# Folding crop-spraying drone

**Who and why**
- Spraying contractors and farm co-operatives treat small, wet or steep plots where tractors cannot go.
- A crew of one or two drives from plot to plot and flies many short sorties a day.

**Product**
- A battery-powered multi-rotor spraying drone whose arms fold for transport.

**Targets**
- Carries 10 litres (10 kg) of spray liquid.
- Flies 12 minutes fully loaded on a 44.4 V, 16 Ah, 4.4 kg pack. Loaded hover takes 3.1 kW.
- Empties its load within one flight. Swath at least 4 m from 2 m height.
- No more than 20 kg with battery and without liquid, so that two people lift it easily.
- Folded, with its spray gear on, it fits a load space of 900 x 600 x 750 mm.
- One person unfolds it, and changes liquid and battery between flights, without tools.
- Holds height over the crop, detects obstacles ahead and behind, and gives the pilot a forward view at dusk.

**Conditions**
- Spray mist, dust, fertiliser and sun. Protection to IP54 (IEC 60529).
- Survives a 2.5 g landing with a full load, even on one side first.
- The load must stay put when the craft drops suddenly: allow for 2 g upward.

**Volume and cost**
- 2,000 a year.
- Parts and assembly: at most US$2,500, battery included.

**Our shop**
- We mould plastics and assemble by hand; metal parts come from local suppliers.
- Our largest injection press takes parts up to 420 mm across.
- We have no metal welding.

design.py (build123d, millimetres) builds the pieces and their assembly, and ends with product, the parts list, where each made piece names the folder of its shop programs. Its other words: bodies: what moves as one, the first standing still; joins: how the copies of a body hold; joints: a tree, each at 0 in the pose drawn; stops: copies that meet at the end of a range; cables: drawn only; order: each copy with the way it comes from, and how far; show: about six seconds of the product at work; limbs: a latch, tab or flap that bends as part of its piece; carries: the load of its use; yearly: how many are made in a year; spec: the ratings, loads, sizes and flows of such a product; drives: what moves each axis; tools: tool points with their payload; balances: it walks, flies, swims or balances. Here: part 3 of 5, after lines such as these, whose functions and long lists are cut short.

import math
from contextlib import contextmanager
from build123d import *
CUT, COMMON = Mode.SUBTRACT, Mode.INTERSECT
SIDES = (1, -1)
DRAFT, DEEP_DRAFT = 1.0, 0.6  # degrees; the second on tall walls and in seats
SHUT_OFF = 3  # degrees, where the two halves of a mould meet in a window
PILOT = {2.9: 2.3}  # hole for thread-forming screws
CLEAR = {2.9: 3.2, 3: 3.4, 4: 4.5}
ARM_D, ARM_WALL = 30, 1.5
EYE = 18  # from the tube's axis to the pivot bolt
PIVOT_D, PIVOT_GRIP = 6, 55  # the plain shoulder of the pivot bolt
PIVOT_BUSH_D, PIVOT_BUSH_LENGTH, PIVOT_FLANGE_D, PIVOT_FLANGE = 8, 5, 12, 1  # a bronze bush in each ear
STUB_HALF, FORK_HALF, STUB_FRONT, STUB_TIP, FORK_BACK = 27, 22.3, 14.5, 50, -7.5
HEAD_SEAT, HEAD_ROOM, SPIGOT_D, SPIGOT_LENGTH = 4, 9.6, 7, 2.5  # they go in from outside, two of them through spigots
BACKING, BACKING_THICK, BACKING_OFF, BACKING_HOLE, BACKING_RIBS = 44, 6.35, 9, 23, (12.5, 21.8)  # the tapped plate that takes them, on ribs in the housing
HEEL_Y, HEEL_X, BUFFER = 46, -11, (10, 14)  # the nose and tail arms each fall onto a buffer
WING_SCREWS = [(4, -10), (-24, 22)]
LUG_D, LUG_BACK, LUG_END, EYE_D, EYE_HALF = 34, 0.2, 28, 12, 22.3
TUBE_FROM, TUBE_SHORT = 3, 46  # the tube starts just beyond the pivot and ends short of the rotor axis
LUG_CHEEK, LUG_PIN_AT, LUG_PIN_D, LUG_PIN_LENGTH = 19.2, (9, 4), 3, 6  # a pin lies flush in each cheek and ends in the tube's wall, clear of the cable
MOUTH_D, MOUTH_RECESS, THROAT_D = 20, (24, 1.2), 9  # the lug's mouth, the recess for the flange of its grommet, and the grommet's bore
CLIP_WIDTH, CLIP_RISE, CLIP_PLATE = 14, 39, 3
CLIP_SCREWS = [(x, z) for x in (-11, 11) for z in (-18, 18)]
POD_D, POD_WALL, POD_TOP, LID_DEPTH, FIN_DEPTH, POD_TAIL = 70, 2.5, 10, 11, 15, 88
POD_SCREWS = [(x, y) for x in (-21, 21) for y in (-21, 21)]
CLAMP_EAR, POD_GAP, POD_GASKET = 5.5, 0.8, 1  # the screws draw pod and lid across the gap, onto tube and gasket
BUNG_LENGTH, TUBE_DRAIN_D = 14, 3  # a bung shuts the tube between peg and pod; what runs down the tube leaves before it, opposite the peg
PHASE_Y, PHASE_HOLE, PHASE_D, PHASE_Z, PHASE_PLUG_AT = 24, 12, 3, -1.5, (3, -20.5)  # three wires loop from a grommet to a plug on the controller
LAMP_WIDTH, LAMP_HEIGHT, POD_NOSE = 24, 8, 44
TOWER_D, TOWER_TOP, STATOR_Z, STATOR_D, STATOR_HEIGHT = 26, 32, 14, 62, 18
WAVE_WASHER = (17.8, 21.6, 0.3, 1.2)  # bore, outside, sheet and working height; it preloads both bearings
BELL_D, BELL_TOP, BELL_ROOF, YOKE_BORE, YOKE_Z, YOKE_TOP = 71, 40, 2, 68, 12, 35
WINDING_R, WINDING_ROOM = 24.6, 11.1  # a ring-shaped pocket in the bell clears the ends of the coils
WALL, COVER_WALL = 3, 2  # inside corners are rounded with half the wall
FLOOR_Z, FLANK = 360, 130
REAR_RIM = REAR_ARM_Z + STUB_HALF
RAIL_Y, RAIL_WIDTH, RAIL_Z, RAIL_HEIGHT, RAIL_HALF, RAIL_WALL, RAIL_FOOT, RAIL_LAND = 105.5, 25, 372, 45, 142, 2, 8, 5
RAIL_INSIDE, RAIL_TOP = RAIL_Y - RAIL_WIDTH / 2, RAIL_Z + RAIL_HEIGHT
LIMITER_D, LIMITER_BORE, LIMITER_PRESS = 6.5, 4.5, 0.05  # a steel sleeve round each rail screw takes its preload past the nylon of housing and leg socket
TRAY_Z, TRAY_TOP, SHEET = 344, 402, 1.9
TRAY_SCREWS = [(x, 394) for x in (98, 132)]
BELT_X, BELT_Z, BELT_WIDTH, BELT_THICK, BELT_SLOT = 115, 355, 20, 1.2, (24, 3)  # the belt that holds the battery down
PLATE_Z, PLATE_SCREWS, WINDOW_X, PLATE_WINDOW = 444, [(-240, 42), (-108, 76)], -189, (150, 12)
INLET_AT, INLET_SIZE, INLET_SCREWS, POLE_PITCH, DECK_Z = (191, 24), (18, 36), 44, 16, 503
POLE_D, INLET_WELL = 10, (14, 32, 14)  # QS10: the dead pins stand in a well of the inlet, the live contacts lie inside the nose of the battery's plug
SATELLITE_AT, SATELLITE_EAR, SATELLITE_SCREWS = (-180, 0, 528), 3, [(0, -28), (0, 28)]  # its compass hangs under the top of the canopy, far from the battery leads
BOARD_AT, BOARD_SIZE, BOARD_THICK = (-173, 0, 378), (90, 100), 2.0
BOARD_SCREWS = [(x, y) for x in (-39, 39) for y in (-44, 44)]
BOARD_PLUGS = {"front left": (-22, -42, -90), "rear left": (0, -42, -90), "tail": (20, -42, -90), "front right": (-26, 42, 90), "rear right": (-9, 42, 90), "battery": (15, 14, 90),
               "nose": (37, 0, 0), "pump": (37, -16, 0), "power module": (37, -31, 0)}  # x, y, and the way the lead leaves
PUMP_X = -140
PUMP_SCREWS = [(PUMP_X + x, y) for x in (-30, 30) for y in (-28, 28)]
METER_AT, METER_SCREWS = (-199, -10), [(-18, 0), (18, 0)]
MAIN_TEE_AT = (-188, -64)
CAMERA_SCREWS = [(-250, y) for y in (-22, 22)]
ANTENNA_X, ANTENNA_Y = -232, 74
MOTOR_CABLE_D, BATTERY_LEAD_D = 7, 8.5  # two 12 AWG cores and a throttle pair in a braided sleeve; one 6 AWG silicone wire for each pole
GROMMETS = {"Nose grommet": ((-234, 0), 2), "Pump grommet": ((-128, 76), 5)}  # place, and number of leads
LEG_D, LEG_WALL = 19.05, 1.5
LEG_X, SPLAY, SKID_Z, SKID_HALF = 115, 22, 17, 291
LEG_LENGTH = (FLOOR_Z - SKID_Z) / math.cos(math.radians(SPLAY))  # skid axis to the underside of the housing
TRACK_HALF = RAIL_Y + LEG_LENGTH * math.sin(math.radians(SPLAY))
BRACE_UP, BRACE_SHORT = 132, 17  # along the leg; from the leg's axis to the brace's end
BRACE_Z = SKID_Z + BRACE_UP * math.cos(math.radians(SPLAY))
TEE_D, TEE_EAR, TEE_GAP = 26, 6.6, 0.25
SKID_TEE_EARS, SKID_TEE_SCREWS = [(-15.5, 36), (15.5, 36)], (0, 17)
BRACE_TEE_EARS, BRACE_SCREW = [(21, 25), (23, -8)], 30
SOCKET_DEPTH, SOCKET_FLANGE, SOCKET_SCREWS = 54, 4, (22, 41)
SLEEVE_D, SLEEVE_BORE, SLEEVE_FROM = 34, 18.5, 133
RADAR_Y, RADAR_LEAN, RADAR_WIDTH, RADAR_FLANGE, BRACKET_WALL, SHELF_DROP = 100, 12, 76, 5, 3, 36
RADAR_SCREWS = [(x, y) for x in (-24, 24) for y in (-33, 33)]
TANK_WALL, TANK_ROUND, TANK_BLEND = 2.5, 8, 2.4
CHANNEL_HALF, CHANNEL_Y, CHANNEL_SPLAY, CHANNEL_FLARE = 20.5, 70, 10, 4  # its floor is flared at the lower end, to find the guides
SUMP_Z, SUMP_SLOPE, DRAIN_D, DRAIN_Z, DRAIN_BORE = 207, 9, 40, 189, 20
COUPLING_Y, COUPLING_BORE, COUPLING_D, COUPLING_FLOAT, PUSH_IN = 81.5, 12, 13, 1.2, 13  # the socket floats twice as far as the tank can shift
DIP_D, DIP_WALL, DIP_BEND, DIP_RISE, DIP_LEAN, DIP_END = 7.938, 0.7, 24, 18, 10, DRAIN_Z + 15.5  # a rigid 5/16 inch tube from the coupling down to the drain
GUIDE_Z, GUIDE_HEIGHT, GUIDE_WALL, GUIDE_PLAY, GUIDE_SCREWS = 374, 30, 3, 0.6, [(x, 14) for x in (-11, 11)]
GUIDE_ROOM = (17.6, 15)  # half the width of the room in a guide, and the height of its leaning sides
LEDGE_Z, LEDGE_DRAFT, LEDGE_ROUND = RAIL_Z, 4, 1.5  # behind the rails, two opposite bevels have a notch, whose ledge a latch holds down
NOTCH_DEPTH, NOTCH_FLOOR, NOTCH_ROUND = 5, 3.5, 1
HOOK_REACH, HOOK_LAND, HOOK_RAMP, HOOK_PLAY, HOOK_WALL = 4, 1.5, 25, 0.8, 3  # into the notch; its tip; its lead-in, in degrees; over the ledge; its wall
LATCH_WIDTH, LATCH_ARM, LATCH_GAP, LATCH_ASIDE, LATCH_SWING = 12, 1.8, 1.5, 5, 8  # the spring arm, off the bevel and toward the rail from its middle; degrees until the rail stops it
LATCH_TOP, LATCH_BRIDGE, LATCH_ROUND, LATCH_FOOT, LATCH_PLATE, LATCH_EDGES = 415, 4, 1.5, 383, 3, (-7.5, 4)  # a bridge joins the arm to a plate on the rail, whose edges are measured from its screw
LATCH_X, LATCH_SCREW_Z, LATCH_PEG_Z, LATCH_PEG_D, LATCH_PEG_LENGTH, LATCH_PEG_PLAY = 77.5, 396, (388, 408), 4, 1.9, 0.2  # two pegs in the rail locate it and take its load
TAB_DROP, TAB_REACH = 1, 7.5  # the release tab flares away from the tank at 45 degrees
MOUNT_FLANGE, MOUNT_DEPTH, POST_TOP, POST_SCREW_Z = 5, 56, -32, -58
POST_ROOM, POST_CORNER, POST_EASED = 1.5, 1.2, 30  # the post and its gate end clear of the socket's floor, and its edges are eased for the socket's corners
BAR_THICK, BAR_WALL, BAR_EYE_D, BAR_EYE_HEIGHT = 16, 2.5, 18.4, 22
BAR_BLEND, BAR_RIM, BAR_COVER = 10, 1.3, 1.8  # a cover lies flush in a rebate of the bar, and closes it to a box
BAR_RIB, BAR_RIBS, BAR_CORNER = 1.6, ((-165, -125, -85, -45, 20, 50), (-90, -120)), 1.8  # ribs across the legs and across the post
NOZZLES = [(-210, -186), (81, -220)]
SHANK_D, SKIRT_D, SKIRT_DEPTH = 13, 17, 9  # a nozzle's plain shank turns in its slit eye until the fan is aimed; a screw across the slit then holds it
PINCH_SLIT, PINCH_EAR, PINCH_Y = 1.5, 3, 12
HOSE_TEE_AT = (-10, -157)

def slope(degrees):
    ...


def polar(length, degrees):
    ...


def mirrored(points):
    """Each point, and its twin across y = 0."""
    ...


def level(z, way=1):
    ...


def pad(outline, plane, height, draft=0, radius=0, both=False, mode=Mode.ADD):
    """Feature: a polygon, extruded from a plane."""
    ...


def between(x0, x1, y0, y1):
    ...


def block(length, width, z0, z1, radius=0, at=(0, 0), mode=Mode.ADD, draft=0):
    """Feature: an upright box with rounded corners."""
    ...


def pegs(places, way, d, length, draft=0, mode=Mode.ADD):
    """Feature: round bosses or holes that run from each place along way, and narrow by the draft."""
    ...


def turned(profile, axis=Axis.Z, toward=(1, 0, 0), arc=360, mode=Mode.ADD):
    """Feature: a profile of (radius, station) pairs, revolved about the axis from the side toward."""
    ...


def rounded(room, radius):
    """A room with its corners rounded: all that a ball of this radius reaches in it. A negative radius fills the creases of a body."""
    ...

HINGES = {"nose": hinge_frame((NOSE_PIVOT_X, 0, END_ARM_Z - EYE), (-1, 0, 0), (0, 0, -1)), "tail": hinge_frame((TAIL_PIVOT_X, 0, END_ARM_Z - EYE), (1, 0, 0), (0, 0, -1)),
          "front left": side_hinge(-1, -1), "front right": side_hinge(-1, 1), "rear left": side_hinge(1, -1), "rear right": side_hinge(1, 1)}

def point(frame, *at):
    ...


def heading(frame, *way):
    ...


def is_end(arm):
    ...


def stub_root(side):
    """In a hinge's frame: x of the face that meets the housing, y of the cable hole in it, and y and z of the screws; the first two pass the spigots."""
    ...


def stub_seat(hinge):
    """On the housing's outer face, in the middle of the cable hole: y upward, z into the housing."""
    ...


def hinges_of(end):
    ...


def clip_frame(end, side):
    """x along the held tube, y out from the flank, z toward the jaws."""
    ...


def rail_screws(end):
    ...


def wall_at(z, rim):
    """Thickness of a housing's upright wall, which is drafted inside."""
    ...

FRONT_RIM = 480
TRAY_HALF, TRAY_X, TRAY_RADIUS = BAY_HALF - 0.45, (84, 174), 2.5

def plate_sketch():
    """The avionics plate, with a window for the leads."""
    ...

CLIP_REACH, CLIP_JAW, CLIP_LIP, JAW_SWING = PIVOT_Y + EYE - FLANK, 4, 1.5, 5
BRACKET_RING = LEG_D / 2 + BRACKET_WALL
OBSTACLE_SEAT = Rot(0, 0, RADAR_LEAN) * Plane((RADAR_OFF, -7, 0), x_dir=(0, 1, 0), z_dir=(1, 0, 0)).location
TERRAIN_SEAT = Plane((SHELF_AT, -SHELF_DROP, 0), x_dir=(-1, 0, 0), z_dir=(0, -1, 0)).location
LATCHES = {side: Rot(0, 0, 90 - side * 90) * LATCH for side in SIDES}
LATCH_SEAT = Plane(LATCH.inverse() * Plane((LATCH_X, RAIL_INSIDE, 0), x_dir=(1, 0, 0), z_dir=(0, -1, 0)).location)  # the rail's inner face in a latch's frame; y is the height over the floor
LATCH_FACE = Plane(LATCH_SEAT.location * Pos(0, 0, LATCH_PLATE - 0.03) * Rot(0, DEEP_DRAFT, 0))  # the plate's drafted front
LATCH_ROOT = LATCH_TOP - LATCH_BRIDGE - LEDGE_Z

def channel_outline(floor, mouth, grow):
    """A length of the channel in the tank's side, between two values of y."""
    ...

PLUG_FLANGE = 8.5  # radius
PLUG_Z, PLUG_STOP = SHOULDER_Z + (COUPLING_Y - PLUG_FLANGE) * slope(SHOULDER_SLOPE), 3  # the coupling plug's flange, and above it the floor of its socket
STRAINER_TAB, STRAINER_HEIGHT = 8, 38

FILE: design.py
def make_tank_guide():
    """A hood on the inside of a rail, in the tank's channel, whose sloping shoulders lead the tank in. In the far one the coupling floats. y = 0 meets the rail."""
    plan = [(x, y - RAIL_INSIDE) for x, y in channel_outline(CHANNEL_Y + GUIDE_PLAY, RAIL_INSIDE + 5, -GUIDE_PLAY)]
    top, shoulder, foot = 11.5, 14, 25
    gable = [(foot, 0), (foot, shoulder - 6), (top, GUIDE_HEIGHT)]
    with BuildPart() as guide:
        pad(plan, Plane.XY, GUIDE_HEIGHT, 0.5, 3)
        pad([*gable, *[(-x, z) for x, z in gable[::-1]]], Plane.XZ, 30, both=True, mode=COMMON)
        pad(between(-30, 30, 0, 10), Plane.XY, GUIDE_HEIGHT, mode=CUT)
        room = [(GUIDE_ROOM[0], 0), (GUIDE_ROOM[0] - GUIDE_ROOM[1] * slope(SHUT_OFF), GUIDE_ROOM[1]), (top - 1.5, GUIDE_HEIGHT - GUIDE_WALL)]
        with BuildPart(mode=CUT):
            pad([*room, *[(-x, z) for x, z in room[::-1]]], Plane.XZ, 30)
            split(bisect_by=Plane(Pos(0, 0.03 - GUIDE_WALL, GUIDE_SCREWS[0][1]) * Rot(90 + DEEP_DRAFT, 0, 0)), keep=Keep.TOP)
        pad([(7.3, 0), (7, GUIDE_HEIGHT - GUIDE_WALL), (-7, GUIDE_HEIGHT - GUIDE_WALL), (-7.3, 0)], Plane.XZ, GUIDE_WALL + 1, mode=CUT)
        pegs([(0, COUPLING_Y - RAIL_INSIDE, GUIDE_HEIGHT)], (0, 0, -1), COUPLING_D + 2 * COUPLING_FLOAT, GUIDE_WALL, mode=CUT)
        pegs([(x, 0, z) for x, z in GUIDE_SCREWS], (0, -1, 0), CLEAR[3], GUIDE_WALL + 1, mode=CUT)
    return guide.part


def latch_outline():
    """Seen along the bevel, the side toward the tank and the other side of: bridge, spring arm, hook and release tab."""
    top, back, span = LATCH_TOP - LEDGE_Z, LATCH_GAP + LATCH_ARM, 2 * LATCH_WIDTH
    tip, heel = (HOOK_PLAY - y * slope(LEDGE_DRAFT) for y in (-HOOK_REACH, LATCH_GAP))
    knee = tip + HOOK_LAND + (HOOK_REACH + LATCH_GAP) / slope(HOOK_RAMP)
    hollow = (HOOK_WALL - HOOK_REACH + (HOOK_WALL - HOOK_LAND) * slope(HOOK_RAMP), tip + HOOK_WALL)
    lip, across = (LATCH_GAP + TAB_REACH, -TAB_DROP - TAB_REACH), polar(LATCH_ARM, 45)[0]
    return ([(span, top - span * slope(DRAFT)), (LATCH_GAP, top), (LATCH_GAP, knee), (-HOOK_REACH, tip + HOOK_LAND), (-HOOK_REACH, tip), (LATCH_GAP, heel), (LATCH_GAP, -TAB_DROP), lip],
            [(span, LATCH_ROOT + span * slope(DRAFT)), (back, LATCH_ROOT), (back, knee - (HOOK_WALL - LATCH_ARM) / slope(HOOK_RAMP)), hollow, (back, heel + HOOK_WALL - 0.5),
             (back, 2 * across - LATCH_ARM - TAB_DROP), (lip[0] + across, lip[1] + across)])


def latch_sketch():
    front, back = latch_outline()
    with BuildSketch(Plane.YZ) as sketch:
        Polygon(*front, *back[::-1], align=None)
        for corners, radius in (([front[1]], 2 * LATCH_ROUND), ([back[1], front[2], back[2]], LATCH_ROUND), ([*front[3:], *back[3:]], 0.6)):
            fillet([sketch.vertices().sort_by_distance(corner)[0] for corner in corners], radius)
    return sketch.sketch


def make_tank_latch():
    """A spring arm hangs from a bridge, between rail and tank. The tank pushes its hook aside on the way down, and an upward pull draws the hook further in.
    A fingertip under the rail frees it by its tab."""
    (near, far), r = LATCH_EDGES, LATCH_PEG_D / 2
    with BuildPart() as latch:
        extrude(latch_sketch(), LATCH_WIDTH / 2, both=True)
        with BuildPart():  # the plate
            pad(between(near, far, LATCH_FOOT, LATCH_TOP), LATCH_SEAT, 2 * LATCH_PLATE)
            for face in (LATCH_FACE, Plane(Pos(0, LATCH_GAP, LATCH_TOP - LEDGE_Z) * Rot(-DRAFT, 0, 0))):
                split(bisect_by=face, keep=Keep.BOTTOM)
        pad(between(-LATCH_X, LATCH_X, LATCH_FOOT, RAIL_TOP), LATCH_SEAT, -2 * LATCH_WIDTH, mode=CUT)
        pad(between(far, LATCH_X, LATCH_FOOT, RAIL_TOP), LATCH_SEAT, LATCH_WIDTH, mode=CUT)
        for z in LATCH_PEG_Z:
            turned([(0, 0), (r, 0), (r - 0.02, LATCH_PEG_LENGTH - 0.5), (r - 0.5, LATCH_PEG_LENGTH), (0, LATCH_PEG_LENGTH)], Axis(LATCH_SEAT.from_local_coords((0, z)), -LATCH_SEAT.z_dir), (0, 0, 1))
        pegs([LATCH_SEAT.from_local_coords((0, LATCH_SCREW_Z))], LATCH_SEAT.z_dir, CLEAR[3], LATCH_PLATE, mode=CUT)
    return latch.part


def make_post_mount(drilled=True):
    """Its flange lies on z = 0, under the fins of a pod, and its socket points along +z."""
    floor, corner = -POST_TOP - FIN_DEPTH - POST_ROOM, BAR_WALL / 2
    with BuildPart() as mount:
        pad(between(-26, 26, -26, 26), Plane.XY, MOUNT_FLANGE, 2, 5)
        pad(between(-13.5, 13.5, -11.5, 11.5), level(MOUNT_FLANGE), MOUNT_DEPTH - MOUNT_FLANGE, DEEP_DRAFT, 3)
        fillet(mount.faces().filter_by(Plane.XY).sort_by(Axis.Z)[1].inner_wires()[0].edges(), corner)
        for x, y in ((24, 1.3), (1.3, 24)):
            add(Solid.make_loft([Wire.make_polygon([(a * u, b * v, z) for a, b in between(-1, 1, -1, 1)]) for u, v, z in ((x, y, MOUNT_FLANGE), (min(x - 0.3, 11), min(y - 0.3, 9.5), 20))], ruled=True))
        socket = pad(between(-10.5, 10.5, -8.5, 8.5), level(MOUNT_DEPTH + 2), floor - MOUNT_DEPTH - 2, DEEP_DRAFT, mode=Mode.PRIVATE)
        core = pad(between(-10, 10, -8, 8), level(-2), floor + 2 - WALL, 2, mode=Mode.PRIVATE)
        add([rounded(room, corner) for room in (socket, core)], mode=CUT)
        pegs([(x, y, 0) for x, y in POD_SCREWS], (0, 0, 1), CLEAR[3], MOUNT_FLANGE, mode=CUT)
        if drilled:
            pegs([(0, 0, -POST_SCREW_Z - FIN_DEPTH)], (0, -1, 0), CLEAR[2.9], 15, mode=CUT)
    return mount.part


def bar_outline(inset=0):
    """Post, long inner leg and short outer leg."""
    (x0, z0), (x1, z1) = NOZZLES
    end = 7 if inset else 5.5
    with BuildSketch(Plane.XZ) as sketch:
        Polygon((-10, POST_TOP), (10, POST_TOP), (10, -76), (4, -171), (x1 - end, z1 + 8.5), (x1 - end, z1 - 9), (-8, -194), (x0 + end, z0 - 9), (x0 + end, z0 + 9), (-26, -171), (-10, -76), align=None)
        fillet([corner for corner in sketch.vertices() if abs(corner.X) < 30 and corner.Y < -100], BAR_BLEND)
        if inset:
            offset(amount=-inset, kind=Kind.INTERSECTION)
    return sketch.sketch


def bar_cells():
    """The pockets between the ribs, on the open side."""
    outline = bar_outline(BAR_WALL)
    with BuildSketch(Plane.XZ.offset(-BAR_THICK / 2)) as cells:
        add(Plane.XZ.to_local_coords(outline))
        with Locations(*[(x, -196) for x in BAR_RIBS[0]]):
            Rectangle(BAR_RIB, 60, mode=CUT)
        with Locations(*[(0, z) for z in BAR_RIBS[1]]):
            Rectangle(60, BAR_RIB, mode=CUT)
        offset(amount=-BAR_CORNER, kind=Kind.INTERSECTION)
        offset(amount=BAR_CORNER)
    return cells.sketch


def pinch_at(x, z):
    """The middle of the screw that pinches the eye at x, z."""
    return x, PINCH_Y, z - (BAR_EYE_HEIGHT + SKIRT_DEPTH) / 2


def make_spray_bar(drilled=True):
    """A ribbed channel, open toward +y, with a slit eye at each end."""
    with BuildPart() as bar:
        extrude(bar_outline(), BAR_THICK / 2, both=True, taper=DRAFT)
        with BuildPart(mode=CUT):  # the post's edges, where it sits in its socket
            block(2 * BAR_THICK, 2 * BAR_THICK, POST_TOP - POST_EASED, POST_TOP)
            block(20.1, BAR_THICK + 0.1, POST_TOP - POST_EASED, POST_TOP, POST_CORNER, mode=CUT)
        with BuildPart(mode=CUT) as channel:
            for cell in bar_cells().faces():
                extrude(cell, BAR_THICK - BAR_WALL, dir=(0, -1, 0), taper=DRAFT)
            fillet(channel.edges().group_by(Axis.Y)[0], BAR_WALL / 2)
            pegs([(x, 9, z) for x, z in ((0, POST_SCREW_Z), HOSE_TEE_AT)], (0, -1, 0), 6.4, BAR_THICK, -DRAFT, CUT)
        extrude(bar_outline(BAR_RIM).moved(Pos(0, BAR_THICK / 2, 0)), BAR_COVER, dir=(0, -1, 0), mode=CUT)
        pegs([(x, -BAR_THICK / 2, z) for x, z in ((0, POST_SCREW_Z), HOSE_TEE_AT)], (0, 1, 0), PILOT[2.9], BAR_THICK, mode=CUT)
        for x, z in NOZZLES:
            low, high = z - BAR_EYE_HEIGHT / 2, z + BAR_EYE_HEIGHT / 2
            foot, ears = low - SKIRT_DEPTH, PINCH_SLIT / 2 + PINCH_EAR
            turned([(0, foot), (SKIRT_D / 2 - 0.7, foot), (SKIRT_D / 2, foot + 0.3), (SKIRT_D / 2, low), (BAR_EYE_D / 2, low + 0.5), (BAR_EYE_D / 2, high - 0.5), (8, high), (0, high)], Axis((x, 0, 0), (0, 0, 1)))
            pad(between(x - ears, x + ears, foot + 0.6, low - 0.6), Plane.XZ.offset(-PINCH_Y), PINCH_Y - 4, -0.5)
            pegs([(x - ears, *pinch_at(x, z)[1:])], (1, 0, 0), SKIRT_DEPTH - 1.2, 2 * ears)
            pad(between(x - PINCH_SLIT / 2, x + PINCH_SLIT / 2, foot - 1, high + 1), Plane.XZ.offset(-4), -PINCH_Y - 2, -DRAFT, mode=CUT)
            pegs([(x, 0, foot)], (0, 0, 1), SHANK_D - 0.6, high - foot, 0.5, CUT)
            pegs([(x, 0, foot)], (0, 0, 1), SHANK_D + 1, 1.6, 30, CUT)
            if drilled:
                pegs([(x, 0, foot)], (0, 0, 1), SHANK_D, high - foot, mode=CUT)
                pegs([(x - ears - 1, *pinch_at(x, z)[1:])], (1, 0, 0), CLEAR[3], 2 * ears + 2, mode=CUT)
    return bar.part


def make_bar_cover():
    """Welded onto the rebate and the ribs; y = 0 is its outer face."""
    with BuildPart() as cover:
        extrude(bar_outline(BAR_RIM + 0.15), BAR_COVER, dir=(0, -1, 0))
        pegs([(0, 0, POST_SCREW_Z)], (0, -1, 0), CLEAR[2.9], BAR_COVER, mode=CUT)
    return cover.part


# ---------------------------------------------------------------- Bought parts

def ring(bore, outside, width):
    with BuildPart() as part:
        turned(between(bore / 2, outside / 2, 0, width))
    return part.part


def make_screw(name):
    """By its standard and size: ISO4762 M3x10, ISO7380 M4x12 or TAPPING 2.9x9.5."""
    kind, size = name.split()
    d, length = map(float, size.lstrip("M").split("x"))
    r = d / 2
    with BuildPart() as screw:
        if kind == "TAPPING":
            turned([(0, -length), (0.1 * d, -length), (r, 0.8 * d - length), (r, 0), (0.95 * d, 0), (0.95 * d, 0.48 * d), (0.62 * d, 0.83 * d), (0, 0.83 * d)])
            for size in ((d, 0.22 * d), (0.22 * d, d)):
                block(*size, 0.38 * d, d, mode=CUT)
        else:
            rim = {3: 2.75, 4: 3.5, 5: 4.25}[d]
            head = [(rim, 0), (rim, 0.9 * d), (0.9 * rim, d), (0, d)] if kind == "ISO4762" else [(0.95 * d, 0), (0.95 * d, 0.1 * d), (0.75 * d, 0.35 * d), (0.4 * d, 0.55 * d), (0, 0.55 * d)]
            turned([(0, -length), (0.38 * d, -length), (r, 0.12 * d - length), (r, 0), *head])
            with BuildSketch(level(0.45 * head[-1][1])):
                RegularPolygon((0.8 if kind == "ISO4762" else 0.62) * r, 6, major_radius=False)
            extrude(amount=d, mode=CUT)
    return screw.part


def make_nut(d, flats, height, insert=0):
    with BuildPart() as nut:
        with BuildSketch():
            RegularPolygon(flats / 2, 6, major_radius=False)
        extrude(amount=height)
        if insert:
            pegs([(0, 0, height)], (0, 0, 1), flats - 0.4, insert, 15)
        pegs([(0, 0, 0)], (0, 0, 1), d, height + insert, mode=CUT)
    return nut.part


def make_pivot_bolt():
    """A shoulder screw, on whose thread only the nut runs."""
    r = PIVOT_D / 2
    with BuildPart() as bolt:
        turned([(0, -PIVOT_GRIP - 9.5), (2, -PIVOT_GRIP - 9.5), (2.5, -PIVOT_GRIP - 9), (2.5, -PIVOT_GRIP), (r - 0.2, -PIVOT_GRIP), (r - 0.01, 0.2 - PIVOT_GRIP), (r - 0.01, 0), (5, 0), (5, 4.1), (4.6, 4.5), (0, 4.5)])
        with BuildSketch(level(2)):
            RegularPolygon(1.5, 6, major_radius=False)
        extrude(amount=2.5, mode=CUT)
    return bolt.part


def make_pivot_bush():
    """z = 0 is the outer face of its flange."""
    bore, r = PIVOT_D / 2 + 0.02, PIVOT_BUSH_D / 2
    with BuildPart() as bush:
        turned([(bore + 0.3, 0), (PIVOT_FLANGE_D / 2, 0), (PIVOT_FLANGE_D / 2, -PIVOT_FLANGE), (r, -PIVOT_FLANGE), (r, 0.3 - PIVOT_BUSH_LENGTH), (r - 0.3, -PIVOT_BUSH_LENGTH), (bore, -PIVOT_BUSH_LENGTH), (bore, -0.3)])
    return bush.part


def make_buffer(width):
    """The lug's thread sinks a little into it."""
    thick, height = BUFFER
    with BuildPart() as buffer:
        pad(between(HEEL_Y - height, HEEL_Y, -width / 2, width / 2), Plane.YZ.offset(HEEL_X), thick, radius=2)
    return buffer.part


def make_wave_washer():
    bore, outside, sheet, height = WAVE_WASHER
    wave = (height - sheet) / 2
    rims = [Edge.make_spline([(*polar(d / 2, angle), wave + polar(wave, 3 * angle)[0]) for angle in range(0, 360, 10)], periodic=True) for d in (bore, outside)]
    with BuildPart() as washer:
        extrude(Face.make_surface_from_curves(*rims), sheet, dir=(0, 0, 1))
    return washer.part


def make_dowel_pin():
    r = LUG_PIN_D / 2
    with BuildPart() as pin:
        turned([(0, 0), (r - 0.3, 0), (r, 0.3), (r, LUG_PIN_LENGTH - 0.3), (r - 0.3, LUG_PIN_LENGTH), (0, LUG_PIN_LENGTH)])
    return pin.part


def make_compression_limiter():
    """It reaches from the washer to the rail."""
    bore, r, length = LIMITER_BORE / 2, LIMITER_D / 2, RAIL_Z - FLOOR_Z + SOCKET_FLANGE
    with BuildPart() as limiter:
        turned([(bore, 0), (r - 0.1, 0), (r, 0.5), (r, length - 0.5), (r - 0.1, length), (bore, length)])
    return limiter.part


def make_o_ring(bore, cord):
    with BuildPart() as seal:
        Torus((bore + cord) / 2, cord / 2)
    return seal.part


def make_circlip(groove):
    r = groove / 2
    with BuildPart() as clip:
        with BuildSketch():
            with Locations((0, 0.3)):
                Circle(r + 1.5)
            with Locations((0, -r - 1.2)):
                RectangleRounded(8.4, 3.6, 1)
            Circle(r, mode=CUT)
            Rectangle(2.4, groove, align=(Align.CENTER, Align.MAX), mode=CUT)
            with Locations((-2.7, -r - 1.3), (2.7, -r - 1.3)):
                Circle(0.75, mode=CUT)
        extrude(amount=1)
    return clip.part


def make_stator():
    """24 wound teeth on a laminated ring."""
    with BuildPart() as stator:
        with BuildSketch():
            Circle(19)
            with PolarLocations(STATOR_D / 2 - 6.3, 24):
                Rectangle(12, 2.4)
            with PolarLocations(STATOR_D / 2 - 0.8, 24):
                Rectangle(1.2, 6.4)
            Circle(TOWER_D / 2 + 0.02, mode=CUT)
        extrude(amount=STATOR_HEIGHT)
        with BuildSketch(level(-2.4)):
            with PolarLocations(WINDING_R, 24):
                Rectangle(9, 4.6)
        extrude(amount=STATOR_HEIGHT + 4.8)
    return stator.part


def make_magnet_ring():
    """A steel yoke with 28 magnets."""
    with BuildPart() as rotor:
        turned(between(YOKE_BORE / 2 + 0.02, BELL_D / 2, YOKE_Z, YOKE_TOP))
        with BuildSketch(level(STATOR_Z)):
            with PolarLocations(STATOR_D / 2 + 1.8, 28):
                Rectangle(2.8, 6)
        extrude(amount=STATOR_HEIGHT)
    return rotor.part


CONTROLLER_THICK = 3.6


def make_speed_controller():
    """Heat spreader and board, with a tongue that carries the whole phase socket; six transistors and two capacitors."""
    with BuildPart() as controller:
        pegs([(0, 0, 0)], (0, 0, 1), POD_D - 2 * POD_WALL - 2, CONTROLLER_THICK)
        pad(between(PHASE_PLUG_AT[0] - 12, PHASE_PLUG_AT[0] + 12, -POD_D / 2, 0), Plane.XY, CONTROLLER_THICK, mode=COMMON)
        block(50, 32, 0, CONTROLLER_THICK, 3)
        for x in (4, 12, 20):
            for y in (-5, 5):
                block(6, 9, CONTROLLER_THICK, 5.2, at=(x, y))
        pegs([(-22, y, 7) for y in (-10, 10)], (1, 0, 0), 8, 20)
        block(6, 10, CONTROLLER_THICK, 12, at=(-19, 0))
    return controller.part


PHASE_PLUG = Pos(*PHASE_PLUG_AT, POD_WALL - LID_DEPTH + CONTROLLER_THICK) * Rot(0, 0, 45)


def make_phase_plug():
    """A keyed socket with its plug in it; the wires leave along +x."""
    with BuildPart() as plug:
        pad([(-7, 0), (7, 0), (7, 5), (5, 7), (-7, 7)], Plane.YZ, 7, both=True)
    return plug.part


def make_lamp():
    with BuildPart() as lamp:
        pad(between(POD_NOSE - 3.4, POD_NOSE + 1.5, -LAMP_WIDTH / 2, LAMP_WIDTH / 2), level(POD_GASKET / 2), LAMP_HEIGHT - POD_GASKET / 2)
        pad(between(POD_NOSE - 8, POD_NOSE - 3, -13.5, 13.5), level(POD_GASKET / 2), LAMP_HEIGHT - POD_GASKET / 2)
    return lamp.part


HOSE_D, HOSE_DROP, HOSE_CLIP_WIDTH = 8, 23, 7


def make_hose_clip():
    with BuildPart() as clip:
        with BuildSketch(Plane.YZ):
            Circle(ARM_D / 2 + 1.5)
            with Locations((0, -HOSE_DROP)):
                Circle(HOSE_D / 2 + 2)
                Rectangle(4, 22)
                Circle(HOSE_D / 2 + 0.3, mode=CUT)
            Circle(ARM_D / 2, mode=CUT)
        extrude(amount=HOSE_CLIP_WIDTH / 2, both=True)
        pegs([(0, -4, -HOSE_DROP - 8)], (0, 1, 0), 4.5, 8)
    return clip.part


PLUG_SEAT = 3.5


def make_skid_plug():
    """A screw in its middle spreads it."""
    with BuildPart() as plug:
        turned([(0, -14), (7.4, -14), (LEG_D / 2 - LEG_WALL + 0.02, -13), (LEG_D / 2 - LEG_WALL + 0.02, 0), (12, 0), (12, 3), (9, 5.5), (4, 6), (3.4, PLUG_SEAT), (0, PLUG_SEAT)])
        pegs([(0, 0, PLUG_SEAT)], (0, 0, -1), PILOT[2.9], 15, mode=CUT)
    return plug.part


BATTERY = (90, 168, 136)  # lies below the rim of the bay
OUTLET_AT, OUTLET_SIZE = (32, -60), (22, 32, 16)  # grips the pack's leads, at the far side from the inlet


def make_battery():
    length, width, height = BATTERY
    with BuildPart() as battery:
        block(length, width, 0, height - 14, 6)
        block(length + 1, width + 1, height - 14, height, 6)
        block(46, 110, height - 9, height, 5, (-12, 0), CUT)
        block(16, 112, height - 4, height, at=(-12, 0))  # handle
        block(*OUTLET_SIZE[:2], height, height + OUTLET_SIZE[2], 3, OUTLET_AT)
    return battery.part


def make_battery_belt():
    """Hook-and-loop webbing over the battery, out through the slots of the tray and under its floor."""
    inside, top = BATTERY[1] / 2 + 0.5, TRAY_Z + SHEET + BATTERY[2]
    with BuildPart() as belt:
        for grow, mode in ((BELT_THICK, Mode.ADD), (0, CUT)):
            step = BELT_Z - BELT_THICK / 2 + grow
            half = [(TRAY_HALF + grow, TRAY_Z - grow), (TRAY_HALF + grow, step), (inside + grow, step), (inside + grow, top + grow)]
            with BuildSketch(Plane.YZ.offset(BELT_X)) as section:
                Polygon(*half, *[(-y, z) for y, z in half[::-1]], align=None)
                fillet(section.vertices().group_by(Axis.Y)[0], TRAY_RADIUS + SHEET + grow)
            extrude(amount=BELT_WIDTH / 2, both=True, mode=mode)
    return belt.part


def keyed_nose(play=0):
    """The outline of the plug's nose; two cut corners let it in one way only."""
    x, y = (size / 2 - play for size in INLET_WELL[:2])
    return [(-x, -y), (x, -y), (x, y - 3), (x - 3, y), (3 - x, y), (-x, y - 3)]


WELL_Z, POLES = COVER_WALL - INLET_WELL[2], [(0, side * POLE_PITCH / 2) for side in SIDES]


def make_battery_socket():
    """The male half, whose pins end below the rim of its well. z = 0 lies under the deck."""
    with BuildPart() as socket:
        block(INLET_SIZE[0], INLET_SCREWS + 8, -4, 0, 3)
        block(*INLET_SIZE, -20, COVER_WALL, 3)
        pegs([(0, side * INLET_SCREWS / 2, -4) for side in SIDES], (0, 0, 1), 3, 4, mode=CUT)
        pad(keyed_nose(), level(WELL_Z), INLET_WELL[2], mode=CUT)
        pegs([(*at, WELL_Z) for at in POLES], (0, 0, 1), POLE_D, INLET_WELL[2] - 3)
        pegs([(*at, COVER_WALL - 3) for at in POLES], (0, 0, 1), POLE_D, 1, 45)
    return socket.part


def make_battery_plug():
    """The female half, on the pack's leads: its contacts lie sunk in the two bores of an insulating nose."""
    with BuildPart() as plug:
        block(INLET_SIZE[0] + 3, INLET_SIZE[1], COVER_WALL, COVER_WALL + 15, 3, (-1.5, 0))
        pad(keyed_nose(0.15), level(WELL_Z + 0.5), INLET_WELL[2])
        chamfer(plug.edges().group_by(Axis.Z)[0], 0.6)
        pegs([(*at, WELL_Z) for at in POLES], (0, 0, 1), POLE_D, INLET_WELL[2], mode=CUT)
    return plug.part


def make_board_plug(width, height):
    """A right-angled board socket with its keyed plug in it; the lead leaves along +x."""
    half = width / 2
    with BuildPart() as plug:
        keyed = [(-half, 0), (half - 2, 0), (half, 2), (half, height - 2), (half - 2, height), (-half, height)]
        pad(keyed, Plane.YZ.offset(-6), 15)
        pad([(0.92 * y, 0.4 + 0.9 * z) for y, z in keyed], Plane.YZ.offset(9), 9)
    return plug.part


def make_module(length, width, height):
    """A cased board with a socket at each end."""
    with BuildPart() as module:
        block(length, width, 0, height, 4)
        chamfer(module.edges().group_by(Axis.Z)[-1], 1.5)
        block(length + 3, width - 14, 3, 9)
    return module.part


def make_satellite_receiver():
    with BuildPart() as receiver:
        turned([(0, 0), (22, 0), (22, 9), (18, 14), (0, 15)])
        block(10, math.dist(*SATELLITE_SCREWS) + 10, 0, SATELLITE_EAR, 4)
        pegs([(*at, 0) for at in SATELLITE_SCREWS], (0, 0, 1), CLEAR[2.9], SATELLITE_EAR, mode=CUT)
    return receiver.part


def make_antenna():
    with BuildPart() as antenna:
        turned([(0, 9), (3, 9), (3, 0), (7, 0), (6.5, -100), (5.5, -104), (5, -146), (3, -150), (0, -150)])
    return antenna.part


def make_camera():
    """A camera between two floodlights, on a foot that is screwed under the chin."""
    with BuildPart() as camera:
        pad(between(-262, -245, -28, 28), level(FLOOR_Z), -3, radius=2)
        pad([(-260, 348), (-256, 352), (-256, 357.5), (-261, 360), (-272, 380), (-278, 380), (-278, 348)], Plane.XZ, 18, both=True)
        pad([(-266, 352), (-264, 362), (-272, 376), (-277, 376), (-277, 352)], Plane.XZ, 40, both=True)
        pegs([(-277, 0, 365)], (-1, 0, 0), 18, 7, 5)
        pegs([(-270, side * 42, 364) for side in SIDES], (-1, 0, 0), 24, 11)
        pegs([(-281, side * 42, 364) for side in SIDES], (1, 0, 0), 19, 3, 40, CUT)
        pegs([(x, y, FLOOR_Z) for x, y in CAMERA_SCREWS], (0, 0, -1), CLEAR[2.9], 3, mode=CUT)
    return camera.part


PLUMBING_Z, PUMP_PORT_Y, PUMP_PORT = 334, 50, 30
TEE_ARM, TEE_OFF, TEE_RISE, METER_PORT = 18, 7.5, 11, 26
METER_Z = FLOOR_Z - TEE_OFF


def make_pump():
    with BuildPart() as pump:
        block(72, 72, FLOOR_Z - 3, FLOOR_Z, 5, (PUMP_X, 0))
        pegs([(PUMP_X, 12, PLUMBING_Z)], (0, -1, 0), 44, 72)
        block(20, 50, PLUMBING_Z + 18, FLOOR_Z - 3, at=(PUMP_X, -8))
        block(46, 48, PLUMBING_Z - 23, FLOOR_Z - 3, 4, (PUMP_X, 36))
        pegs([(PUMP_X - PUMP_PORT, PUMP_PORT_Y, PLUMBING_Z)], (1, 0, 0), 15, 2 * PUMP_PORT)
        pegs([(PUMP_X - PUMP_PORT, PUMP_PORT_Y, PLUMBING_Z)], (1, 0, 0), HOSE_D + 0.2, 2 * PUMP_PORT, mode=CUT)
        pegs([(x, y, FLOOR_Z) for x, y in PUMP_SCREWS], (0, 0, -1), CLEAR[2.9], 3, mode=CUT)
    return pump.part


def make_flow_meter():
    with BuildPart() as meter:
        block(44, 12, FLOOR_Z - 3, FLOOR_Z, 4)
        pegs([(0, 0, FLOOR_Z - 3)], (0, 0, -1), 28, 26)
        pegs([(0, -METER_PORT, METER_Z)], (0, 1, 0), 14, 2 * METER_PORT)
        pegs([(0, -METER_PORT, METER_Z)], (0, 1, 0), HOSE_D + 0.2, 2 * METER_PORT, mode=CUT)
        pegs([(x, y, FLOOR_Z) for x, y in METER_SCREWS], (0, 0, -1), CLEAR[2.9], 3, mode=CUT)
    return meter.part


def make_radar():
    with BuildPart() as radar:
        block(76, RADAR_WIDTH, 0, RADAR_FLANGE, 7)
        block(67, 57, RADAR_FLANGE, 14, 5)
        block(68.5, 58.5, 14, 17, 5.5)  # the radome overlaps the case
        chamfer(radar.edges().group_by(Axis.Z)[-1], 1.5)
        pegs([(33, 0, 9)], (1, 0, 0), 8, 10, 8)
        pegs([(x, y, 0) for x, y in RADAR_SCREWS], (0, 0, 1), CLEAR[3], RADAR_FLANGE, mode=CUT)
        for side in SIDES:
            block(26, 3.6, 0, RADAR_FLANGE, 1.5, (0, side * 33), CUT)
    return radar.part


SHANK_TOP, CARTRIDGE = BAR_EYE_HEIGHT - 1, (10.5, 7)  # diameter and depth of the push-in cartridge in the shank


def make_nozzle_body():
    """With drip valve and tip filter. The hose plugs into its shank, so the eye round it stays dry; z = 0 is the top of the eye's skirt."""
    r, valve = SHANK_D / 2 - 0.02, (0, 0, -26)
    with BuildPart() as body:
        turned([(0, SHANK_TOP), (r - 0.5, SHANK_TOP), (r, SHANK_TOP - 0.5), (r, -SKIRT_DEPTH), (9.5, -SKIRT_DEPTH), (9.5, -11.5), (7, -12.5), (7, -14), (10, -16), (10, -36), (7.5, -38), (7.5, -54), (0, -54)])
        turned([(0, 0), (9, 0), (9, 14), (12.5, 15), (12.5, 27), (7, 29), (6.5, 38), (0, 38)], Axis(valve, (1, 0, 0)), (0, 1, 0))
        pegs([Vector(valve) + (16, *polar(12.3, angle)) for angle in range(0, 360, 60)], (1, 0, 0), 2.6, 10)  # grips on the valve's nut
        pegs([(0, 0, SHANK_TOP)], (0, 0, -1), 5, SHANK_TOP + 54, mode=CUT)
        pegs([(0, 0, SHANK_TOP)], (0, 0, -1), HOSE_D + 0.2, PUSH_IN, mode=CUT)
        pegs([(0, 0, SHANK_TOP)], (0, 0, -1), CARTRIDGE[0] - 0.06, CARTRIDGE[1] + 0.5, mode=CUT)
    return body.part


def make_hose_cartridge():
    """It grips and seals the hose; only its release collar stands out of the shank, from z = 0."""
    bore, r, collar = HOSE_D / 2, CARTRIDGE[0] / 2, SHANK_D / 2 - 0.25
    with BuildPart() as cartridge:
        turned([(bore, -CARTRIDGE[1]), (r - 0.4, -CARTRIDGE[1]), (r, 0.4 - CARTRIDGE[1]), (r, 0), (collar, 0), (collar, 2), (bore, 2)])
    return cartridge.part


def make_nozzle_cap():
    """A bayonet cap with its 110-01 flat-fan tip; the fan lies along the groove."""
    with BuildPart() as cap:
        turned([(7.5, -44), (12, -44), (12.5, -56), (10, -63), (6, -65), (5, -72), (0.5, -72), (2.5, -64), (2.5, -54), (7.5, -54)])
        for side in SIDES:
            pad([(side * 10, -45), (side * 18, -46), (side * 17, -58), (side * 9, -62)], Plane.YZ, 1.5, both=True)
        pegs([(*polar(12, angle), -45) for angle in (0, 45, 135, 180, 225, 315)], (0, 0, -1), 2.6, 12)
        pad([(-1.2, -72), (1.2, -72), (0.4, -70.4), (-0.4, -70.4)], Plane.YZ, 6, both=True, mode=CUT)
    return cap.part


TEE_PORTS = [(1, 0, 0), (-1, 0, 0), (0, 1, 0)]


def make_hose_tee():
    """Its foot lies on z = 0, round the screw."""
    with BuildPart() as tee:
        block(9, 12, 0, 3, 2, (0, 1))
        for d, mode in ((14, Mode.ADD), (HOSE_D + 0.2, CUT)):
            pegs([(-TEE_ARM, TEE_RISE, TEE_OFF)], (1, 0, 0), d, 2 * TEE_ARM, mode=mode)
            pegs([(0, TEE_RISE, TEE_OFF)], (0, 1, 0), d - 0.2, TEE_ARM, mode=mode)
        pegs([(0, 0, 0)], (0, 0, 1), CLEAR[2.9], 3, mode=CUT)
    return tee.part


def make_coupling_plug():
    """Pushed onto the dip tube through the hole in the tank's shoulder, then welded; it shuts when the tank is lifted."""
    r, tube, top = COUPLING_BORE / 2, (DIP_D - 0.09) / 2, PLUG_STOP + PUSH_IN
    with BuildPart() as plug:
        turned([(2.6, PLUG_STOP), (tube, PLUG_STOP), (tube, top - 0.8), (tube + 0.8, top), (r - 0.5, top), (r - 0.05, top - 0.5), (r - 0.05, 0), (PLUG_FLANGE, 0), (PLUG_FLANGE, -5), (4.5, -5), (4.5, -27),
                (3.7, -29), (2.6, -29)])
    return plug.part


COUPLING_NUT, COUPLING_NUT_Z, COUPLING_TAIL = (12, 17, 3), -GUIDE_WALL - 0.2, -38  # the ring nut is tight on a shoulder, and leaves the socket free to float


def make_coupling_socket():
    """Its funnel finds the plug as the tank comes down; its tail is a push-in socket for the hose."""
    neck, r, hose, stop = COUPLING_D / 2, COUPLING_NUT[0] / 2, HOSE_D / 2 + 0.1, COUPLING_TAIL + PUSH_IN
    with BuildPart() as socket:
        turned([(7.5, 3), (10, 3), (10, 0), (neck, 0), (neck, COUPLING_NUT_Z), (r, COUPLING_NUT_Z), (r, COUPLING_TAIL + 0.5), (r - 0.5, COUPLING_TAIL), (hose, COUPLING_TAIL), (hose, stop), (2.6, stop),
                (2.6, -22), (4.55, -22), (4.55, -2)])
    return socket.part

def make_strainer():
    """An open ring clips into the drain and lets it run; one spoke across it is the tab to pull, and carries the mesh basket.
    A funnel on the basket finds the end of the dip tube and slides over it, so the strainer pulls out alone."""
    r, tube, roof = DRAIN_BORE / 2, DIP_D / 2 + 0.1, 25
    with BuildPart() as strainer:
        turned([(r - 1.5, -0.7), (r + 0.8, -0.7), (r + 0.8, 0), (r - 0.05, 0), (r - 0.05, TANK_WALL + 0.1), (r + 0.35, TANK_WALL + 0.5), (r - 0.5, 5), (r - 1.5, 5)])
        spoke = [(5, -STRAINER_TAB), (5, -0.5), (r - 1, 0), (r - 1, 4.5), (7, 9)]
        pad([*spoke, *[(-x, z) for x, z in spoke[::-1]]], Plane.XZ, 1, both=True)
        pegs([(-5, 0, 1.5 - STRAINER_TAB)], (1, 0, 0), 3, 10)
        turned([(0, 8), (8, 8), (8, roof - 2), (5.6, roof + 1), (5.6, roof + 5), (r - 0.6, STRAINER_HEIGHT), (r - 1.6, STRAINER_HEIGHT), (tube, roof + 5), (tube, roof), (6.5, roof - 3), (6.5, 9.5), (0, 9.5)])
        for way in ((1, 0, 0), (0, 1, 0)):
            pad(between(-4, 4, 10, roof - 4), Plane((0, 0, 0), x_dir=Vector(0, 0, 1).cross(Vector(way)), z_dir=way), 10, both=True, mode=CUT)
    return strainer.part


def make_cap_vent():
    with BuildPart() as vent:
        turned([(0.8, -4.5), (2.6, -4.5), (3.5, -2.5), (3, -2.5), (3, 0), (9, 0), (9, 2), (7, 3.5), (0.8, 3.5)])
    return vent.part


def make_edging():
    """A channel of soft strip round the window in the avionics plate."""
    with BuildPart() as edging:
        for grow, low, high, mode in ((3, -1, SHEET + 1, Mode.ADD), (-2, -1, SHEET + 1, CUT)):
            with BuildSketch(level(low)):
                with Locations((WINDOW_X, 0)):
                    SlotOverall(*[size + grow for size in PLATE_WINDOW], rotation=90)
            extrude(amount=high - low, mode=mode)
        extrude(plate_sketch(), SHEET, mode=CUT)
    return edging.part


def make_grommet(hole, panel, lead, places=((0, 0),)):
    """Slit to each of its holes, so that it goes round leads that have their plugs on."""
    r = hole / 2
    with BuildPart() as grommet:
        turned([(0, -1.5), (r + 1.2, -1.5), (r + 1.2, 0), (r, 0), (r, panel), (r + 1.2, panel), (r, panel + 1.5), (0, panel + 1.5)])
        pegs([(*at, -1.5) for at in places], (0, 0, 1), lead, panel + 3, mode=CUT)
    return grommet.part


def make_lug_grommet():
    """A split bell mouth, through which the cable slides clear of all metal."""
    r, throat, face, floor = MOUTH_D / 2, THROAT_D / 2, LUG_BACK + 0.2, LUG_BACK + MOUTH_RECESS[1]
    bell = [(throat + 1.5, TUBE_FROM + 2.5), (throat, TUBE_FROM + 1), (throat, TUBE_FROM - 0.5), (throat + 0.8, face + 0.8), (throat + 2.5, face)]
    with BuildPart() as grommet:
        turned([*bell, (MOUTH_RECESS[0] / 2 - 0.3, face), (MOUTH_RECESS[0] / 2 - 0.3, floor), (r, floor), (r, TUBE_FROM), (r + 1.2, TUBE_FROM), (r - 0.5, TUBE_FROM + 2.5)], Axis.X, (0, 1, 0))
    return grommet.part


def make_tube_bung():
    """Slit to its bore, which grips the cable; three ribs seal in the tube."""
    r, pitch = ARM_D / 2 - ARM_WALL, BUNG_LENGTH / 3
    ribs = [(r + rise, pitch * (k + share)) for k in range(3) for rise, share in ((-0.6, 0.1), (0.3, 0.4), (0.3, 0.6), (-0.6, 0.9))]
    with BuildPart() as bung:
        turned([(MOTOR_CABLE_D / 2, 0), (r - 0.6, 0), *ribs, (r - 0.6, BUNG_LENGTH), (MOTOR_CABLE_D / 2, BUNG_LENGTH)], Axis.X, (0, 1, 0))
    return bung.part


def grommet_holes(count):
    return [polar(5, 90 + 360 * k / count) for k in range(count)]


PHASE_HOLES = [polar(k * (PHASE_D + 0.3), 45) for k in (-1, 0, 1)]


# ---------------------------------------------------------------- Build sheet: every copy, in the order of assembly
# Every metric screw that has no lock nut is set in medium thread-locker

PLACES, BODIES, JOINS, JOINTS, STOPS, DRIVES, LIMBS, SHOW_MOVES = {}, {"frame": []}, [], [], [], [], [], {}
STEPS = [[]]
UP, DOWN, ORIGIN = (0, 0, 1), (0, 0, -1), Location()


def put(piece, places, way=None, travel=0, body="frame", along=False):
    """One step: copies of a piece that come from way. along adds them to the step before. Gives their names."""
    names = []
    for place in places if isinstance(places, list) else [places]:
        PLACES.setdefault(piece, []).append(place)
        names.append(f"{piece}-{len(PLACES[piece])}")
    BODIES.setdefault(body, []).extend(names)
    if along:
        STEPS[-1][-1]["put"] += names
    else:
        STEPS[-1].append({"put": list(names), **({"from": list(way), "travel": travel} if way else {})})
    return names if isinstance(places, list) else names[0]


def fasten(piece, frame, points, way, travel=25, body="frame"):
    """Screws or nuts at points of a frame, their heads toward way."""
    return put(piece, [frame * Plane(at, z_dir=way).location for at in points], heading(frame, *way), travel, body)


@contextmanager
def aside(name, way, travel):
    """What is put inside this is built as a group, which then comes from way."""
    STEPS.append([])
    yield
    steps = STEPS.pop()
    STEPS[-1] += [{"group": name, "steps": steps}, {"put": [f"@{name}"], "from": list(way), "travel": travel}]


def join(kind, first, *others):
    JOINS.extend([first, other, kind] for other in others)


def joint(name, kind, on, frame, axis, **more):
    JOINTS.append({"name": name, "type": kind, "on": on, "moves": name, "at": list(frame.position), "axis": list(heading(frame, *axis)), **more})


def stop(name, at, *pair):
    STOPS.append({"joint": name, "at": at, "between": list(pair)})


# For each arm: sense of rotation, how many pitches out its collar is parked, the angle of its hub, and the side on which its blade holder is open.
ARMS = {"front right": (-1, 35.25, 95, 0), "front left": (-1, 35.25, -97, 0), "rear left": (1, 21.25, 0, -1), "rear right": (1, 21.25, 0, 1), "nose": (1, 14, 0, -1), "tail": (-1, 14, 0, 1)}
STUBS, BUFFERS, CLIPS, TUBES, FOLDED, PODS, OPENED = {}, {}, {}, {}, {}, {}, {}
LATCH_ARMS = []
WASHER_M4, WIDE_WASHER_M4 = (4.3, 9, 0.8), (4.3, 12, 1)
FLANGE_Z = FLOOR_Z - SOCKET_FLANGE


def jaws_of(arm):
    return f"{arm} outer jaw", f"{arm} inner jaw"


def fit_housing(end, housing):
    """Eight sleeves, three stubs and two clips. The sleeves stand out of the floor, and locate the leg sockets."""
    join("press", housing, *put("Compression limiter", [Pos(x, y, FLANGE_Z) for x, y in rail_screws(end)], DOWN, 20))
    for arm in hinges_of(end):
        hinge, seat = HINGES[arm], stub_seat(arm)
        root, _, screws = stub_root(not is_end(arm))
        put("Backing plate", seat.offset(BACKING_OFF).location, UP, 70)
        with aside(f"{arm} stub", -seat.z_dir, 60):
            STUBS[arm] = put("End stub" if is_end(arm) else "Side stub", hinge)
            for way in SIDES:
                join("press", STUBS[arm], *fasten("Pivot bush", hinge, [(0, EYE, way * PIVOT_GRIP / 2)], (0, 0, way), 15))
            if is_end(arm):
                BUFFERS[arm] = put("Nose buffer" if arm == "nose" else "Buffer", hinge, -seat.z_dir, 30)
                join("glue", STUBS[arm], BUFFERS[arm])
        for piece, rise in (("Washer M4", 0), ("Cap screw M4x20", WASHER_M4[2])):  # each washer is captive on its screw
            fasten(piece, hinge, [(root + HEAD_SEAT + rise, y, z) for y, z in screws], (1, 0, 0), 90)
        if end < 0 and not is_end(arm):  # a screw shuts the hole that only the rear cover uses
            top = math.copysign(1, heading(hinge, *UP).Z)
            fasten("Tapping screw 2.9x9.5", hinge, [(*WING_SCREWS[0], top * STUB_HALF)], (0, 0, top))
    for side, hand in ((-1, "left"), (1, "right")):
        frame = clip_frame(end, side)
        arm = f"{'rear' if end < 0 else 'front'} {hand}"
        CLIPS[arm] = put("Arm clip", frame, (0, side, 0), 80)
        for way, name in zip(SIDES, jaws_of(arm)):
            low, high = sorted(CLIP_RISE + way * z for z in (9.5, 24))
            LIMBS.append({"name": name, "of": CLIPS[arm], "box": [[-CLIP_WIDTH, CLIP_REACH - 17.5, low], [CLIP_WIDTH, CLIP_REACH + 16, high]],
                          "at": list(point(frame, 0, CLIP_REACH - 14, CLIP_RISE + way * 9.5)), "axis": list(heading(frame, way, 0, 0)), "range": [0, JAW_SWING]})
        fasten("Button screw M3x12", frame, [(x, CLIP_PLATE, z) for x, z in CLIP_SCREWS], (0, 1, 0), 70)
        fasten("Lock nut M3", frame, [(x, -wall_at(point(frame, x, 0, z).Z, FRONT_RIM if end < 0 else REAR_RIM) - 0.02, z) for x, z in CLIP_SCREWS], (0, -1, 0), 8)


def fit_latch(side, rail):
    """Its pegs are bedded in sealant."""
    name, frame = "right latch" if side > 0 else "left latch", LATCHES[side]
    latch = put("Tank latch", frame, (0, -side, 0), 25)
    fasten("Cap screw M3x8", frame * LATCH_SEAT.location, [(0, LATCH_SCREW_Z, LATCH_PLATE)], UP)
    box = [[-LATCH_WIDTH, -NOTCH_DEPTH, -TAB_DROP - TAB_REACH - 1], [LATCH_WIDTH, LATCH_GAP + TAB_REACH + LATCH_ARM - 0.3, LATCH_ROOT - LATCH_ROUND]]
    LATCH_ARMS.append({"name": name, "of": latch, "box": box, "at": list(point(frame, 0, LATCH_GAP + LATCH_ARM / 2, LATCH_ROOT)), "axis": list(heading(frame, 1, 0, 0)), "range": [0, LATCH_SWING]})
    stop(name, LATCH_SWING, name, rail)


FRONT_HOUSING = put("Front housing", ORIGIN)
fit_housing(-1, FRONT_HOUSING)
for side in SIDES:  # the rails are bedded in sealant where they pass the walls
    with aside(f"rail {'right' if side > 0 else 'left'}", (1, 0, 0), 70):
        rail = put("Side rail", Pos(0, side * RAIL_Y, RAIL_Z) * Rot(0, 0, 90 - side * 90))
        for end in SIDES:
            join("press", rail, put("Rail liner", Plane((end * RAIL_HALF, side * RAIL_Y, RAIL_Z), x_dir=(0, end, 0), z_dir=(end, 0, 0)).location, (end, 0, 0), 15))
        fit_latch(side, rail)
with aside("rear body", (1, 0, 0), 80):
    REAR_HOUSING = put("Rear housing", ORIGIN)
    fit_housing(1, REAR_HOUSING)
for side in SIDES:
    frame = Pos(0, side * RAIL_INSIDE, GUIDE_Z) * Rot(0, 0, 90 - side * 90)
    put("Tank guide", frame, UP, 60)
    fasten("Cap screw M3x8", frame, [(x, -GUIDE_WALL, z) for x, z in GUIDE_SCREWS], (0, -1, 0))
    if side > 0:
        seat = Pos(0, COUPLING_Y, GUIDE_Z + GUIDE_HEIGHT)
        put("Coupling socket", seat, UP, 50)
        put("Coupling nut", seat * Pos(0, 0, COUPLING_NUT_Z - COUPLING_NUT[2]), DOWN, 45)
TRAY = put("Battery tray", ORIGIN, DOWN, 80)
for side in SIDES:
    fasten("Button screw M4x10", ORIGIN, [(x, side * (TRAY_HALF - SHEET), z) for x, z in TRAY_SCREWS], (0, -side, 0))


def leg_frame(x, side):
    """On the skid's axis: z up the leg, y outward."""
    return Pos(x, side * TRACK_HALF, SKID_Z) * Rot(0, 0, 90 - side * 90) * Rot(SPLAY, 0, 0)


for side in SIDES:
    with aside(f"gear {'right' if side > 0 else 'left'}", DOWN, 40):
        middle = leg_frame(0, side)
        outward, upward = heading(middle, 0, 1, 0), heading(middle, *UP)
        skid = put("Skid", middle * Rot(0, 90, 0))
        for end in SIDES:
            frame = leg_frame(end * LEG_X, side)
            face = frame * Plane((0, 0, 0), x_dir=(-1, 0, 0), z_dir=(0, 1, 0)).location
            inner = put("Skid tee inner", face * Rot(0, 180, 0), -outward, 30)
            leg = put("Leg", frame, outward, 30)
            outer = put("Skid tee outer", face, outward, 30)
            fasten("Tapping screw 2.9x13", face, [(*ear, TEE_EAR) for ear in SKID_TEE_EARS], UP)
            join("clamp", leg, inner, outer)
            fasten("Tapping screw 2.9x9.5", face, [(0, y, TEE_D / 2 - 0.6) for y in SKID_TEE_SCREWS], UP)
            put("Leg socket", frame * Pos(0, 0, LEG_LENGTH), upward, 60)
            fasten("Tapping screw 2.9x9.5", frame, [(0, TEE_D / 2 + 0.7 - z * slope(DEEP_DRAFT) + 0.03, LEG_LENGTH - z) for z in SOCKET_SCREWS], (0, 1, 0))
            outer_end = Pos(0, side * TRACK_HALF, SKID_Z) * Rot(0, end * 90, 0)
            join("press", skid, put("Skid sleeve", outer_end * Pos(0, 0, SLEEVE_FROM), (end, 0, 0), 170), put("Skid plug", outer_end * Pos(0, 0, SKID_HALF), (end, 0, 0), 25))
            fasten("Tapping screw 2.9x13", outer_end, [(0, 0, SKID_HALF + PLUG_SEAT)], UP)
for end in SIDES:
    for piece, drop in (("Wide washer M4", 0), ("Cap screw M4x25", WIDE_WASHER_M4[2])):  # each washer is captive on its screw, which goes two diameters into the rail
        fasten(piece, ORIGIN, [(x, y, FLANGE_Z - drop) for x, y in rail_screws(end)], DOWN, 32)
RADARS = []
for end in SIDES:
    with aside(f"brace {'rear' if end > 0 else 'front'}", (end, 0, 0), 90):
        brace = put("Brace", Plane((end * LEG_X, 0, BRACE_Z), x_dir=(-1, 0, 0), z_dir=(0, 1, 0)).location)
        frame = Plane((end * LEG_X, RADAR_Y, BRACE_Z), x_dir=(end, 0, 0), z_dir=(0, -end, 0)).location
        put("Radar bracket", frame, (0, 1, 0), 130)
        fasten("Tapping screw 2.9x9.5", frame, [(0, BRACKET_RING, 0)], (0, 1, 0))
        for seat in [frame * OBSTACLE_SEAT] + [frame * TERRAIN_SEAT] * (end < 0):
            RADARS.append(seat)
            put("Radar", seat, heading(seat, *UP), 30)
            fasten("Cap screw M3x8", seat, [(x, y, RADAR_FLANGE) for x, y in RADAR_SCREWS], UP)
    for side in SIDES:
        frame = leg_frame(end * LEG_X, side) * Pos(0, 0, BRACE_UP)
        face = frame * Plane((0, 0, 0), x_dir=(0, -1, 0), z_dir=(-1, 0, 0)).location
        join("clamp", brace, put("Brace tee inner", face * Rot(0, 180, 0), heading(face, *DOWN), 25), put("Brace tee outer", face, heading(face, *UP), 25))
        fasten("Tapping screw 2.9x13", face, [(*ear, TEE_EAR) for ear in BRACE_TEE_EARS], UP)
        fasten("Tapping screw 2.9x9.5", face, [(*polar(BRACE_SCREW, SPLAY), TEE_D / 2 - 0.6)], UP)
        fasten("Tapping screw 2.9x9.5", frame, [(0, TEE_D / 2, 0)], (0, 1, 0))


def fit_hose_tee(frame, body="frame"):
    put("Hose tee", frame, heading(frame, *UP), 30, body)
    put("Release collar", [frame * Plane(Vector(0, TEE_RISE, TEE_OFF) + Vector(way) * TEE_ARM, z_dir=way).location for way in TEE_PORTS], body=body, along=True)
    fasten("Tapping screw 2.9x13", frame, [(0, 0, 3)], UP, body=body)


for piece, place, screws in (("Pump", ORIGIN, PUMP_SCREWS), ("Flow meter", Pos(*METER_AT), METER_SCREWS), ("Camera", ORIGIN, CAMERA_SCREWS)):
    put(piece, place, DOWN, 60)
    fasten("Tapping screw 2.9x13", place, [(x, y, FLOOR_Z - 3) for x, y in screws], DOWN, 60)
MAIN_TEE = Plane((*MAIN_TEE_AT, FLOOR_Z), x_dir=(0, -1, 0), z_dir=DOWN).location
fit_hose_tee(MAIN_TEE)
put("Antenna", [Pos(x, y, FLOOR_Z) for x, y in mirrored([(ANTENNA_X, ANTENNA_Y)])], DOWN, 20)
fasten("Antenna nut", ORIGIN, mirrored([(ANTENNA_X, ANTENNA_Y, FLOOR_Z + WALL)]), UP, 14)
PLUGS = {lead: Pos(BOARD_AT) * Pos(x, y, BOARD_THICK) * Rot(0, 0, angle) for lead, (x, y, angle) in BOARD_PLUGS.items()}
with aside("power board", UP, 130):
    board = put("Power board", Pos(BOARD_AT))
    for lead, place in PLUGS.items():
        join("solder", board, put("Motor plug" if lead in ARMS else "Supply plug" if lead == "battery" else "Small plug", place, UP, 20))
fasten("Tapping screw 2.9x9.5", Pos(BOARD_AT), [(x, y, BOARD_THICK) for x, y in BOARD_SCREWS], UP)
for piece, (at, _) in GROMMETS.items():
    join("snap", FRONT_HOUSING, put(piece, Pos(*at, FLOOR_Z), DOWN, 15))
